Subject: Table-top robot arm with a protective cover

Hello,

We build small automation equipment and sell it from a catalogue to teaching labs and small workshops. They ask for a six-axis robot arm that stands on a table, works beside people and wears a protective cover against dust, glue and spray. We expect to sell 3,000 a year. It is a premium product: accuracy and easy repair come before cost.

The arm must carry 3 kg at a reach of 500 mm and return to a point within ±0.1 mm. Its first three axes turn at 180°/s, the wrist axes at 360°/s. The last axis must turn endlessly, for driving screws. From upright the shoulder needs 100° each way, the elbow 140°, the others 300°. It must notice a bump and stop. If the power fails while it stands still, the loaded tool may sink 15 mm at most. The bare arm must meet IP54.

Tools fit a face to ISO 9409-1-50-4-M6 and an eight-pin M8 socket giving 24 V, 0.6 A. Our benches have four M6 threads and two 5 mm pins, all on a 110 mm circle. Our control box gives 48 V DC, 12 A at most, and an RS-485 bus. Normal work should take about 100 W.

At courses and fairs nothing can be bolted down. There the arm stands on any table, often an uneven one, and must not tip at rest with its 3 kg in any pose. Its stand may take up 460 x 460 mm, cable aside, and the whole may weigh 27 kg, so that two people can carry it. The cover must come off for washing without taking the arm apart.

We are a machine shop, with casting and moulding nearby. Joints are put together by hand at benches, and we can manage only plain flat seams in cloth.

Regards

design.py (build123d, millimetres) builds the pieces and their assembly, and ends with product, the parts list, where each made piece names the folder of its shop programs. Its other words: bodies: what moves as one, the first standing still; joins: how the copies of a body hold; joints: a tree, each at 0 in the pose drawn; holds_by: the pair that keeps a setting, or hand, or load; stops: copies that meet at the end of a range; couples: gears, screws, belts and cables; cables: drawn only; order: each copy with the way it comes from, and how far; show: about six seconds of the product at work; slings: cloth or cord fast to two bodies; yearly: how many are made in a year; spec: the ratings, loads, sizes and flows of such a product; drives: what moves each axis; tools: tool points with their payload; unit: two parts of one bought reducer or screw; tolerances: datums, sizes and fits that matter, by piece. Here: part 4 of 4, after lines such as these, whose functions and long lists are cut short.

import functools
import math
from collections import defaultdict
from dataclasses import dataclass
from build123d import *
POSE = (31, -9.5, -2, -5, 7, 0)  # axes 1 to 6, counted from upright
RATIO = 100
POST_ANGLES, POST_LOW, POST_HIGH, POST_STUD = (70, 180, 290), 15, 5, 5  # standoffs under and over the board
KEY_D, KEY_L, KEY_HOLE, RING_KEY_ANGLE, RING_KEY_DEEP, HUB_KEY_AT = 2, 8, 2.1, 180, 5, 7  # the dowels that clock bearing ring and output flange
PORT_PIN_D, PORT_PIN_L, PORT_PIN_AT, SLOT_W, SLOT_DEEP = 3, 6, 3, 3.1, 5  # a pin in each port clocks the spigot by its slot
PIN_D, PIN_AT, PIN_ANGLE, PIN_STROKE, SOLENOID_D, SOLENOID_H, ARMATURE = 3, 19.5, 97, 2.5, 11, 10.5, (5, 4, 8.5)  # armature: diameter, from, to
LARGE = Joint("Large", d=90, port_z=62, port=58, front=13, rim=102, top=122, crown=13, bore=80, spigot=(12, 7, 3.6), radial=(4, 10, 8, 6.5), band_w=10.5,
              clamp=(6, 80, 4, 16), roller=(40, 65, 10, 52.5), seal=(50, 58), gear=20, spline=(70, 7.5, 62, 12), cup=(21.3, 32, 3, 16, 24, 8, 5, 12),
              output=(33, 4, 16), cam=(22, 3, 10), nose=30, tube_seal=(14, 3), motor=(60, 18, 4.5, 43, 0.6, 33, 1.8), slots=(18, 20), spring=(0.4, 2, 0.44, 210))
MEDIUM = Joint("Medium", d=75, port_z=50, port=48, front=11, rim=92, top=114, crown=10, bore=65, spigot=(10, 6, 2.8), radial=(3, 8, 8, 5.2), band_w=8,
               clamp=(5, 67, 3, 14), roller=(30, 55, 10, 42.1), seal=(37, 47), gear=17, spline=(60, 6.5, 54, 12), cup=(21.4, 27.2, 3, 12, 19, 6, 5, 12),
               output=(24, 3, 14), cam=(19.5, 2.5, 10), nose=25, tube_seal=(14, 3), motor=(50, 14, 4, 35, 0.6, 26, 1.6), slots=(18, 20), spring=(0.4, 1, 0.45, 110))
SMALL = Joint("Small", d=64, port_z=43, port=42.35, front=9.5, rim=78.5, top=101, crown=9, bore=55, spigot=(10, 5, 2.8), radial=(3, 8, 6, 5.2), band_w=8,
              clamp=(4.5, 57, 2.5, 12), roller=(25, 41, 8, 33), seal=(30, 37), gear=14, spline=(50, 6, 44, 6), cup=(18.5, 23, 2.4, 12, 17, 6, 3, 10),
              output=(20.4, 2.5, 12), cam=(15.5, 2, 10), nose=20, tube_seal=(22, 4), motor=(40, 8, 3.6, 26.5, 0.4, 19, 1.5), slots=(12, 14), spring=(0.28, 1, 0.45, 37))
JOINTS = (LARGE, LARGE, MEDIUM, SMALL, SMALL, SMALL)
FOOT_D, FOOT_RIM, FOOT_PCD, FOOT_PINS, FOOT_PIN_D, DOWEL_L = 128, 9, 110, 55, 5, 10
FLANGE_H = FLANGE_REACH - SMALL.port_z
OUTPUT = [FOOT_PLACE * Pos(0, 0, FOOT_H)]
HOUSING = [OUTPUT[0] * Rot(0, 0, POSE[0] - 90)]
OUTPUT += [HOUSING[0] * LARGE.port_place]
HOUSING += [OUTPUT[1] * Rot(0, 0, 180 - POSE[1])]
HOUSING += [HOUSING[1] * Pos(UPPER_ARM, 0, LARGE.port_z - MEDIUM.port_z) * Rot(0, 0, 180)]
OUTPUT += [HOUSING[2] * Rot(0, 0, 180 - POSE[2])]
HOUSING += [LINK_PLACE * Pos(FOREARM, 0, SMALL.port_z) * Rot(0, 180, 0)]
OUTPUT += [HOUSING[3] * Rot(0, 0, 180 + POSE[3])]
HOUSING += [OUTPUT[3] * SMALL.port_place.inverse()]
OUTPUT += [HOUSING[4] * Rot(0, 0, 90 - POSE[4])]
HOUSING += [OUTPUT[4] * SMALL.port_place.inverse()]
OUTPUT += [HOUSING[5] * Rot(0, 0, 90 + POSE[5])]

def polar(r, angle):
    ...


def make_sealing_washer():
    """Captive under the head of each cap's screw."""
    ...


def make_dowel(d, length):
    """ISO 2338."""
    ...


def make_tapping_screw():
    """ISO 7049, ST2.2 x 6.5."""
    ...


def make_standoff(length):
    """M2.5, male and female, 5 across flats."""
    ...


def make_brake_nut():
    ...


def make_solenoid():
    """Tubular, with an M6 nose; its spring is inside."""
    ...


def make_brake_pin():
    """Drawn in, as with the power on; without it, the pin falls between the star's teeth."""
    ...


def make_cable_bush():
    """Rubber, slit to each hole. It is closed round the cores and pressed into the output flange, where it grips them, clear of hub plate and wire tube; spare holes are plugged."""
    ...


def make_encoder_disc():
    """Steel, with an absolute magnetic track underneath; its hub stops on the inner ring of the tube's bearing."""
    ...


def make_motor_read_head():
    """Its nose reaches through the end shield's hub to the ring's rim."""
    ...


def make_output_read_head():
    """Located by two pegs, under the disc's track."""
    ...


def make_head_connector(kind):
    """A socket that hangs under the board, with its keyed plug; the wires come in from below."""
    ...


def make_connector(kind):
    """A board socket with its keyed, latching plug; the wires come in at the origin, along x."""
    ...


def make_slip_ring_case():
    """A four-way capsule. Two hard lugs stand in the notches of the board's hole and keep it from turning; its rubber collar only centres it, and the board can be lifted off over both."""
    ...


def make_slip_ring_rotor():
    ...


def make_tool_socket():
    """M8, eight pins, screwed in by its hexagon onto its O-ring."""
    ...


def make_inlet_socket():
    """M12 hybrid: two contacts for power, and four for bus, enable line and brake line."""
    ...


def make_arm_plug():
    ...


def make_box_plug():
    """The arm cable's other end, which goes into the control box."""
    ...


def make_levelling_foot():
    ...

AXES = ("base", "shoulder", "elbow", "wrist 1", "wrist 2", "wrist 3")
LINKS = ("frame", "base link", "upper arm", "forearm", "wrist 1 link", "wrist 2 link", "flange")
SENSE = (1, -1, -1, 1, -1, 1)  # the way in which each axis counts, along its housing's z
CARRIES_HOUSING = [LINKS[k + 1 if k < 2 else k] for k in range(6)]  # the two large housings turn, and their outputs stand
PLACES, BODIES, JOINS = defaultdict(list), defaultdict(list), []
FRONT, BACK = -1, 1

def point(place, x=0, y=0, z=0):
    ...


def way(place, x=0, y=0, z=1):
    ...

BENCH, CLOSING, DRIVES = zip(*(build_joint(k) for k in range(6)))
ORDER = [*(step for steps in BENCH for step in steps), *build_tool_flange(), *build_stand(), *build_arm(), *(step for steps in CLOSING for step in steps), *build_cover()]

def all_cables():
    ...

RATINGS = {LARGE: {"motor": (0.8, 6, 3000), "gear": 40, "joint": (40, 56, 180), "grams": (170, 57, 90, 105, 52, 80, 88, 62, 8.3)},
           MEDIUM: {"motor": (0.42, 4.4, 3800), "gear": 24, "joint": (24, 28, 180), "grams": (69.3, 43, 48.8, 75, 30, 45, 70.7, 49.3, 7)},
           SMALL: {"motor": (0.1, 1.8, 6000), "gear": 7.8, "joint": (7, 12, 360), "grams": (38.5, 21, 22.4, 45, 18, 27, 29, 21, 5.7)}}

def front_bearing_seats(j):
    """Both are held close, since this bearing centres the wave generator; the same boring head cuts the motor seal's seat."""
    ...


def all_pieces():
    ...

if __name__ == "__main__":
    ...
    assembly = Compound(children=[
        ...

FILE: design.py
        *[at * make_connector("Motor") for at in PLACES["Motor connector"]],  # Motor connector
        *[at * make_connector("Power") for at in PLACES["Power connector"]],  # Power connector
        *[at * make_connector("Outlet") for at in PLACES["Outlet connector"]],  # Outlet connector
        *[at * make_connector("Signal") for at in PLACES["Signal connector"]],  # Signal connector
        *[at * make_connector("Feed") for at in PLACES["Feed connector"]],  # Feed connector

        *[at * make_connector("Tool") for at in PLACES["Tool connector"]],  # Tool connector
        *[at * make_connector("Brake") for at in PLACES["Brake connector"]],  # Brake connector
        *[at * make_head_connector("Motor head") for at in PLACES["Motor head connector"]],  # Motor head connector
        *[at * make_head_connector("Output head") for at in PLACES["Output head connector"]],  # Output head connector
        *[at * make_sealing_washer() for at in PLACES["Sealing washer"]],  # Sealing washer
        *[at * make_brake_nut() for at in PLACES["Brake nut"]],  # Brake nut
        *[at * make_solenoid() for at in PLACES["Brake solenoid"]],  # Brake solenoid
        *[at * make_brake_pin() for at in PLACES["Brake pin"]],  # Brake pin
        *[at * make_cable_bush() for at in PLACES["Cable bush"]],  # Cable bush
        *[at * make_encoder_disc() for at in PLACES["Encoder disc"]],  # Encoder disc
        *[at * make_output_read_head() for at in PLACES["Output read head"]],  # Output read head
        *[at * make_motor_read_head() for at in PLACES["Motor read head"]],  # Motor read head
        *[at * make_tapping_screw() for at in PLACES["Tapping screw"]],  # Tapping screw
        *[at * make_dowel(KEY_D, KEY_L) for at in PLACES["Joint dowel"]],  # Joint dowel
        *[at * make_dowel(PORT_PIN_D, PORT_PIN_L) for at in PLACES["Port pin"]],  # Port pin
        *[at * make_standoff(POST_LOW) for at in PLACES["Long standoff"]],  # Long standoff
        *[at * make_standoff(POST_HIGH) for at in PLACES["Short standoff"]],  # Short standoff
        *[at * make_dowel(FOOT_PIN_D, DOWEL_L) for at in PLACES["Dowel"]],  # Dowel
        *[at * make_slip_ring_case() for at in PLACES["Slip ring case"]],  # Slip ring case
        *[at * make_slip_ring_rotor() for at in PLACES["Slip ring rotor"]],  # Slip ring rotor
        *[at * make_tool_socket() for at in PLACES["Tool socket"]],  # Tool socket
        *[at * make_inlet_socket() for at in PLACES["Inlet socket"]],  # Inlet socket
        *[at * make_arm_plug() for at in PLACES["Arm cable plug"]],  # Arm cable plug
        *[at * make_box_plug() for at in PLACES["Control box plug"]],  # Control box plug
        *[at * make_levelling_foot() for at in PLACES["Levelling foot"]],  # Levelling foot
    ])

ELBOW_FOLD = 160  # the elbow's module turns 360 each way like the others, but beyond this wrist 1 strikes the shoulder, so the controller stops it here
RANGES = [[-limit - now, limit - now] for limit, now in zip((360, 360, ELBOW_FOLD, 360, 360), POSE)]  # axis 6 is endless
hinge = lambda k: {"type": "hinge", "at": point(HOUSING[k]), "axis": way(HOUSING[k], z=SENSE[k])}
pin_slide = lambda k: {"type": "slide", "at": point(HOUSING[k], *polar(PIN_AT, PIN_ANGLE), JOINTS[k].z_shield), "axis": way(HOUSING[k], z=FRONT), "range": [0, PIN_STROKE]}
product = {
    "name": "Six-axis collaborative arm in a protective cover",
    "yearly": 3000,
    "pieces": all_pieces(),
    "bodies": {body: BODIES[body] for body in (*LINKS, *(f"{axis} {part}" for part in ("rotor", "brake", "pin") for axis in AXES))},
    "joins": JOINS,
    "tolerances": front_bearing_seats(LARGE) | front_bearing_seats(MEDIUM) | front_bearing_seats(SMALL),
    "joints": [*({"name": axis, "on": LINKS[k], "moves": LINKS[k + 1], **hinge(k), **({"range": RANGES[k]} if k < 5 else {})} for k, axis in enumerate(AXES)),
               *({"name": f"{axis} motor", "on": CARRIES_HOUSING[k], "moves": f"{axis} rotor", **hinge(k)} for k, axis in enumerate(AXES)),
               # The star turns with its shaft, and slips only while the fallen pin holds one of its teeth.
               *({"name": f"{axis} brake slip", "on": f"{axis} rotor", "moves": f"{axis} brake", **hinge(k), "holds_by": DRIVES[k]["clutch"]} for k, axis in enumerate(AXES)),
               *({"name": f"{axis} brake pin", "on": CARRIES_HOUSING[k], "moves": f"{axis} pin", **pin_slide(k), "holds_by": DRIVES[k]["solenoid"]} for k, axis in enumerate(AXES))],
    "stops": [{"joint": f"{axis} brake pin", "at": at, "between": DRIVES[k]["solenoid"]} for k, axis in enumerate(AXES) for at in (0, PIN_STROKE)],
    "couples": [{"follows": f"{axis} motor", "drive": axis, "ratio": RATIO if k < 2 else -RATIO, "between": DRIVES[k]["gear"], "unit": True} for k, axis in enumerate(AXES)],
    "drives": [{"joint": axis, "by": DRIVES[k]["motor"], **dict(zip(("rated", "peak", "speed"), RATINGS[JOINTS[k]]["joint"])), "brake": True} for k, axis in enumerate(AXES)],
    # The loose plate is a display stand: it holds arm and payload at rest in any pose, and on it the controller limits speed and acceleration. For its full ratings the foot is bolted to a bench.
    "tools": [{"on": "Tool flange-1", "at": point(OUTPUT[5], z=-FLANGE_H), "payload_kg": 3}],
    "slings": [[piece, *ends] for length, *ends in (("skirt", "frame", "upper arm"), ("sleeve", "upper arm", "forearm"), ("hood", "forearm", "wrist 2 link"))
               for piece in (f"Cover {length}-1", f"{length.title()} closure-1")] + [["Cover skirt hem-1", "frame", "upper arm"]],
    # Rails: 48 V, 12 A at most and 2 A as a rule, from the control box, which holds the mains parts, the fuses, the contactor and, on the arm's side of that, the braking resistor.
    #   It comes by the arm cable and the inlet socket, and goes from board to board (J1, J2): by two leads of 6.5 A as far as the shoulder (the second to J7), and by one from there. The controller keeps the sums under these.
    #   Each lead is two AWG 20 cores (2.4 W a metre at 6.5 A). The large boards feed each onward lead through a fuse of 6.3 A (F3, F4), so the single lead behind the shoulder has one of its size.
    #   Their J2 is a six-way outlet for both leads, so that no lead can be plugged past its fuse.
    #   Behind a fuse of 0.25 A each drive board makes 5 V, 0.25 A (output encoder) by a step-down converter, and from that 3.3 V, 0.1 A (controller, motor encoder, amplifiers, bus).
    #   Slip ring and tool board hang on a fuse of 1 A on wrist 3's board (J9); two step-down converters there make 24 V, 0.6 A and 3.3 V.
    # Motors: each on its own board's three-phase bridge (100 V, 9 A transistors), by four cores to J3 (AWG 20, in the wrists AWG 24): 6 A at the large joints' peak torque and 0.7 efficiency, 4.2 A at the elbow's, 3.1 A at a wrist's.
    #   An amplifier at each phase's shunt reads the current both ways, about half of the 3.3 V.
    # Signal lead (J5, J6): the RS-485 pair, which ends on the tool board in 120 ohms, and an enable line and a brake line, both 48 V from the box's safety relay and fused there at 0.5 A.
    #   A second step-down converter on each board makes the gate drivers' 12 V from the enable line alone.
    # Brakes: each solenoid between the brake line and its board's low-side switch, which pulses it, by its lead to J4. Without that line the pin falls in.
    # Encoders: the motor's read head by its lead to J10, the output's to J11; both on the controller's SPI, each with a select line of its own. Contact is sensed from them and the phase currents.
    #   In a stop from rated speed in 0.5 s the motor head's filter lags by 0.4 electrical degrees, in a wrist by 0.5.
    #   The boards store the count of whole turns as the rail falls, and the brakes hold the joints until it is back.
    # Earth: the arm cable's screen, by the inlet socket's shell to the foot. Heat leaves by the stators' seats and the boards' standoffs into the housings.
    # Stop button: on the pendant of the control box, which is left out. The motors brake the arm, and after 0.5 s the safety relay opens enable line, brake line and contactor whatever the controller does:
    #   the bridges lose their gate drive and the pins fall in, even while a turning motor still feeds the rail.
    "cables": all_cables(),
    "order": ORDER,
    "show": [{"move": {"base": -40, "shoulder": 14, "elbow": 62, "wrist 1": 12, "wrist 2": -7}, "seconds": 1.6},
             {"move": {"shoulder": 22, "elbow": 73, "wrist 1": 10, "wrist 3": 720}, "seconds": 2},
             {"move": {"base": 35, "shoulder": 10, "elbow": 45, "wrist 1": -3, "wrist 2": 12}, "seconds": 1.3},
             {"move": {"base": 0, "shoulder": 0, "elbow": 0, "wrist 1": 0, "wrist 2": 0}, "seconds": 1.3}],
    "spec": {"grams": 11000 + 15400,
             "volts": 48, "watts": 100, "ip": 54, "mates": [["Tool flange-1", "PCD 50"], ["Foot-1", "PCD 110"]]},
}
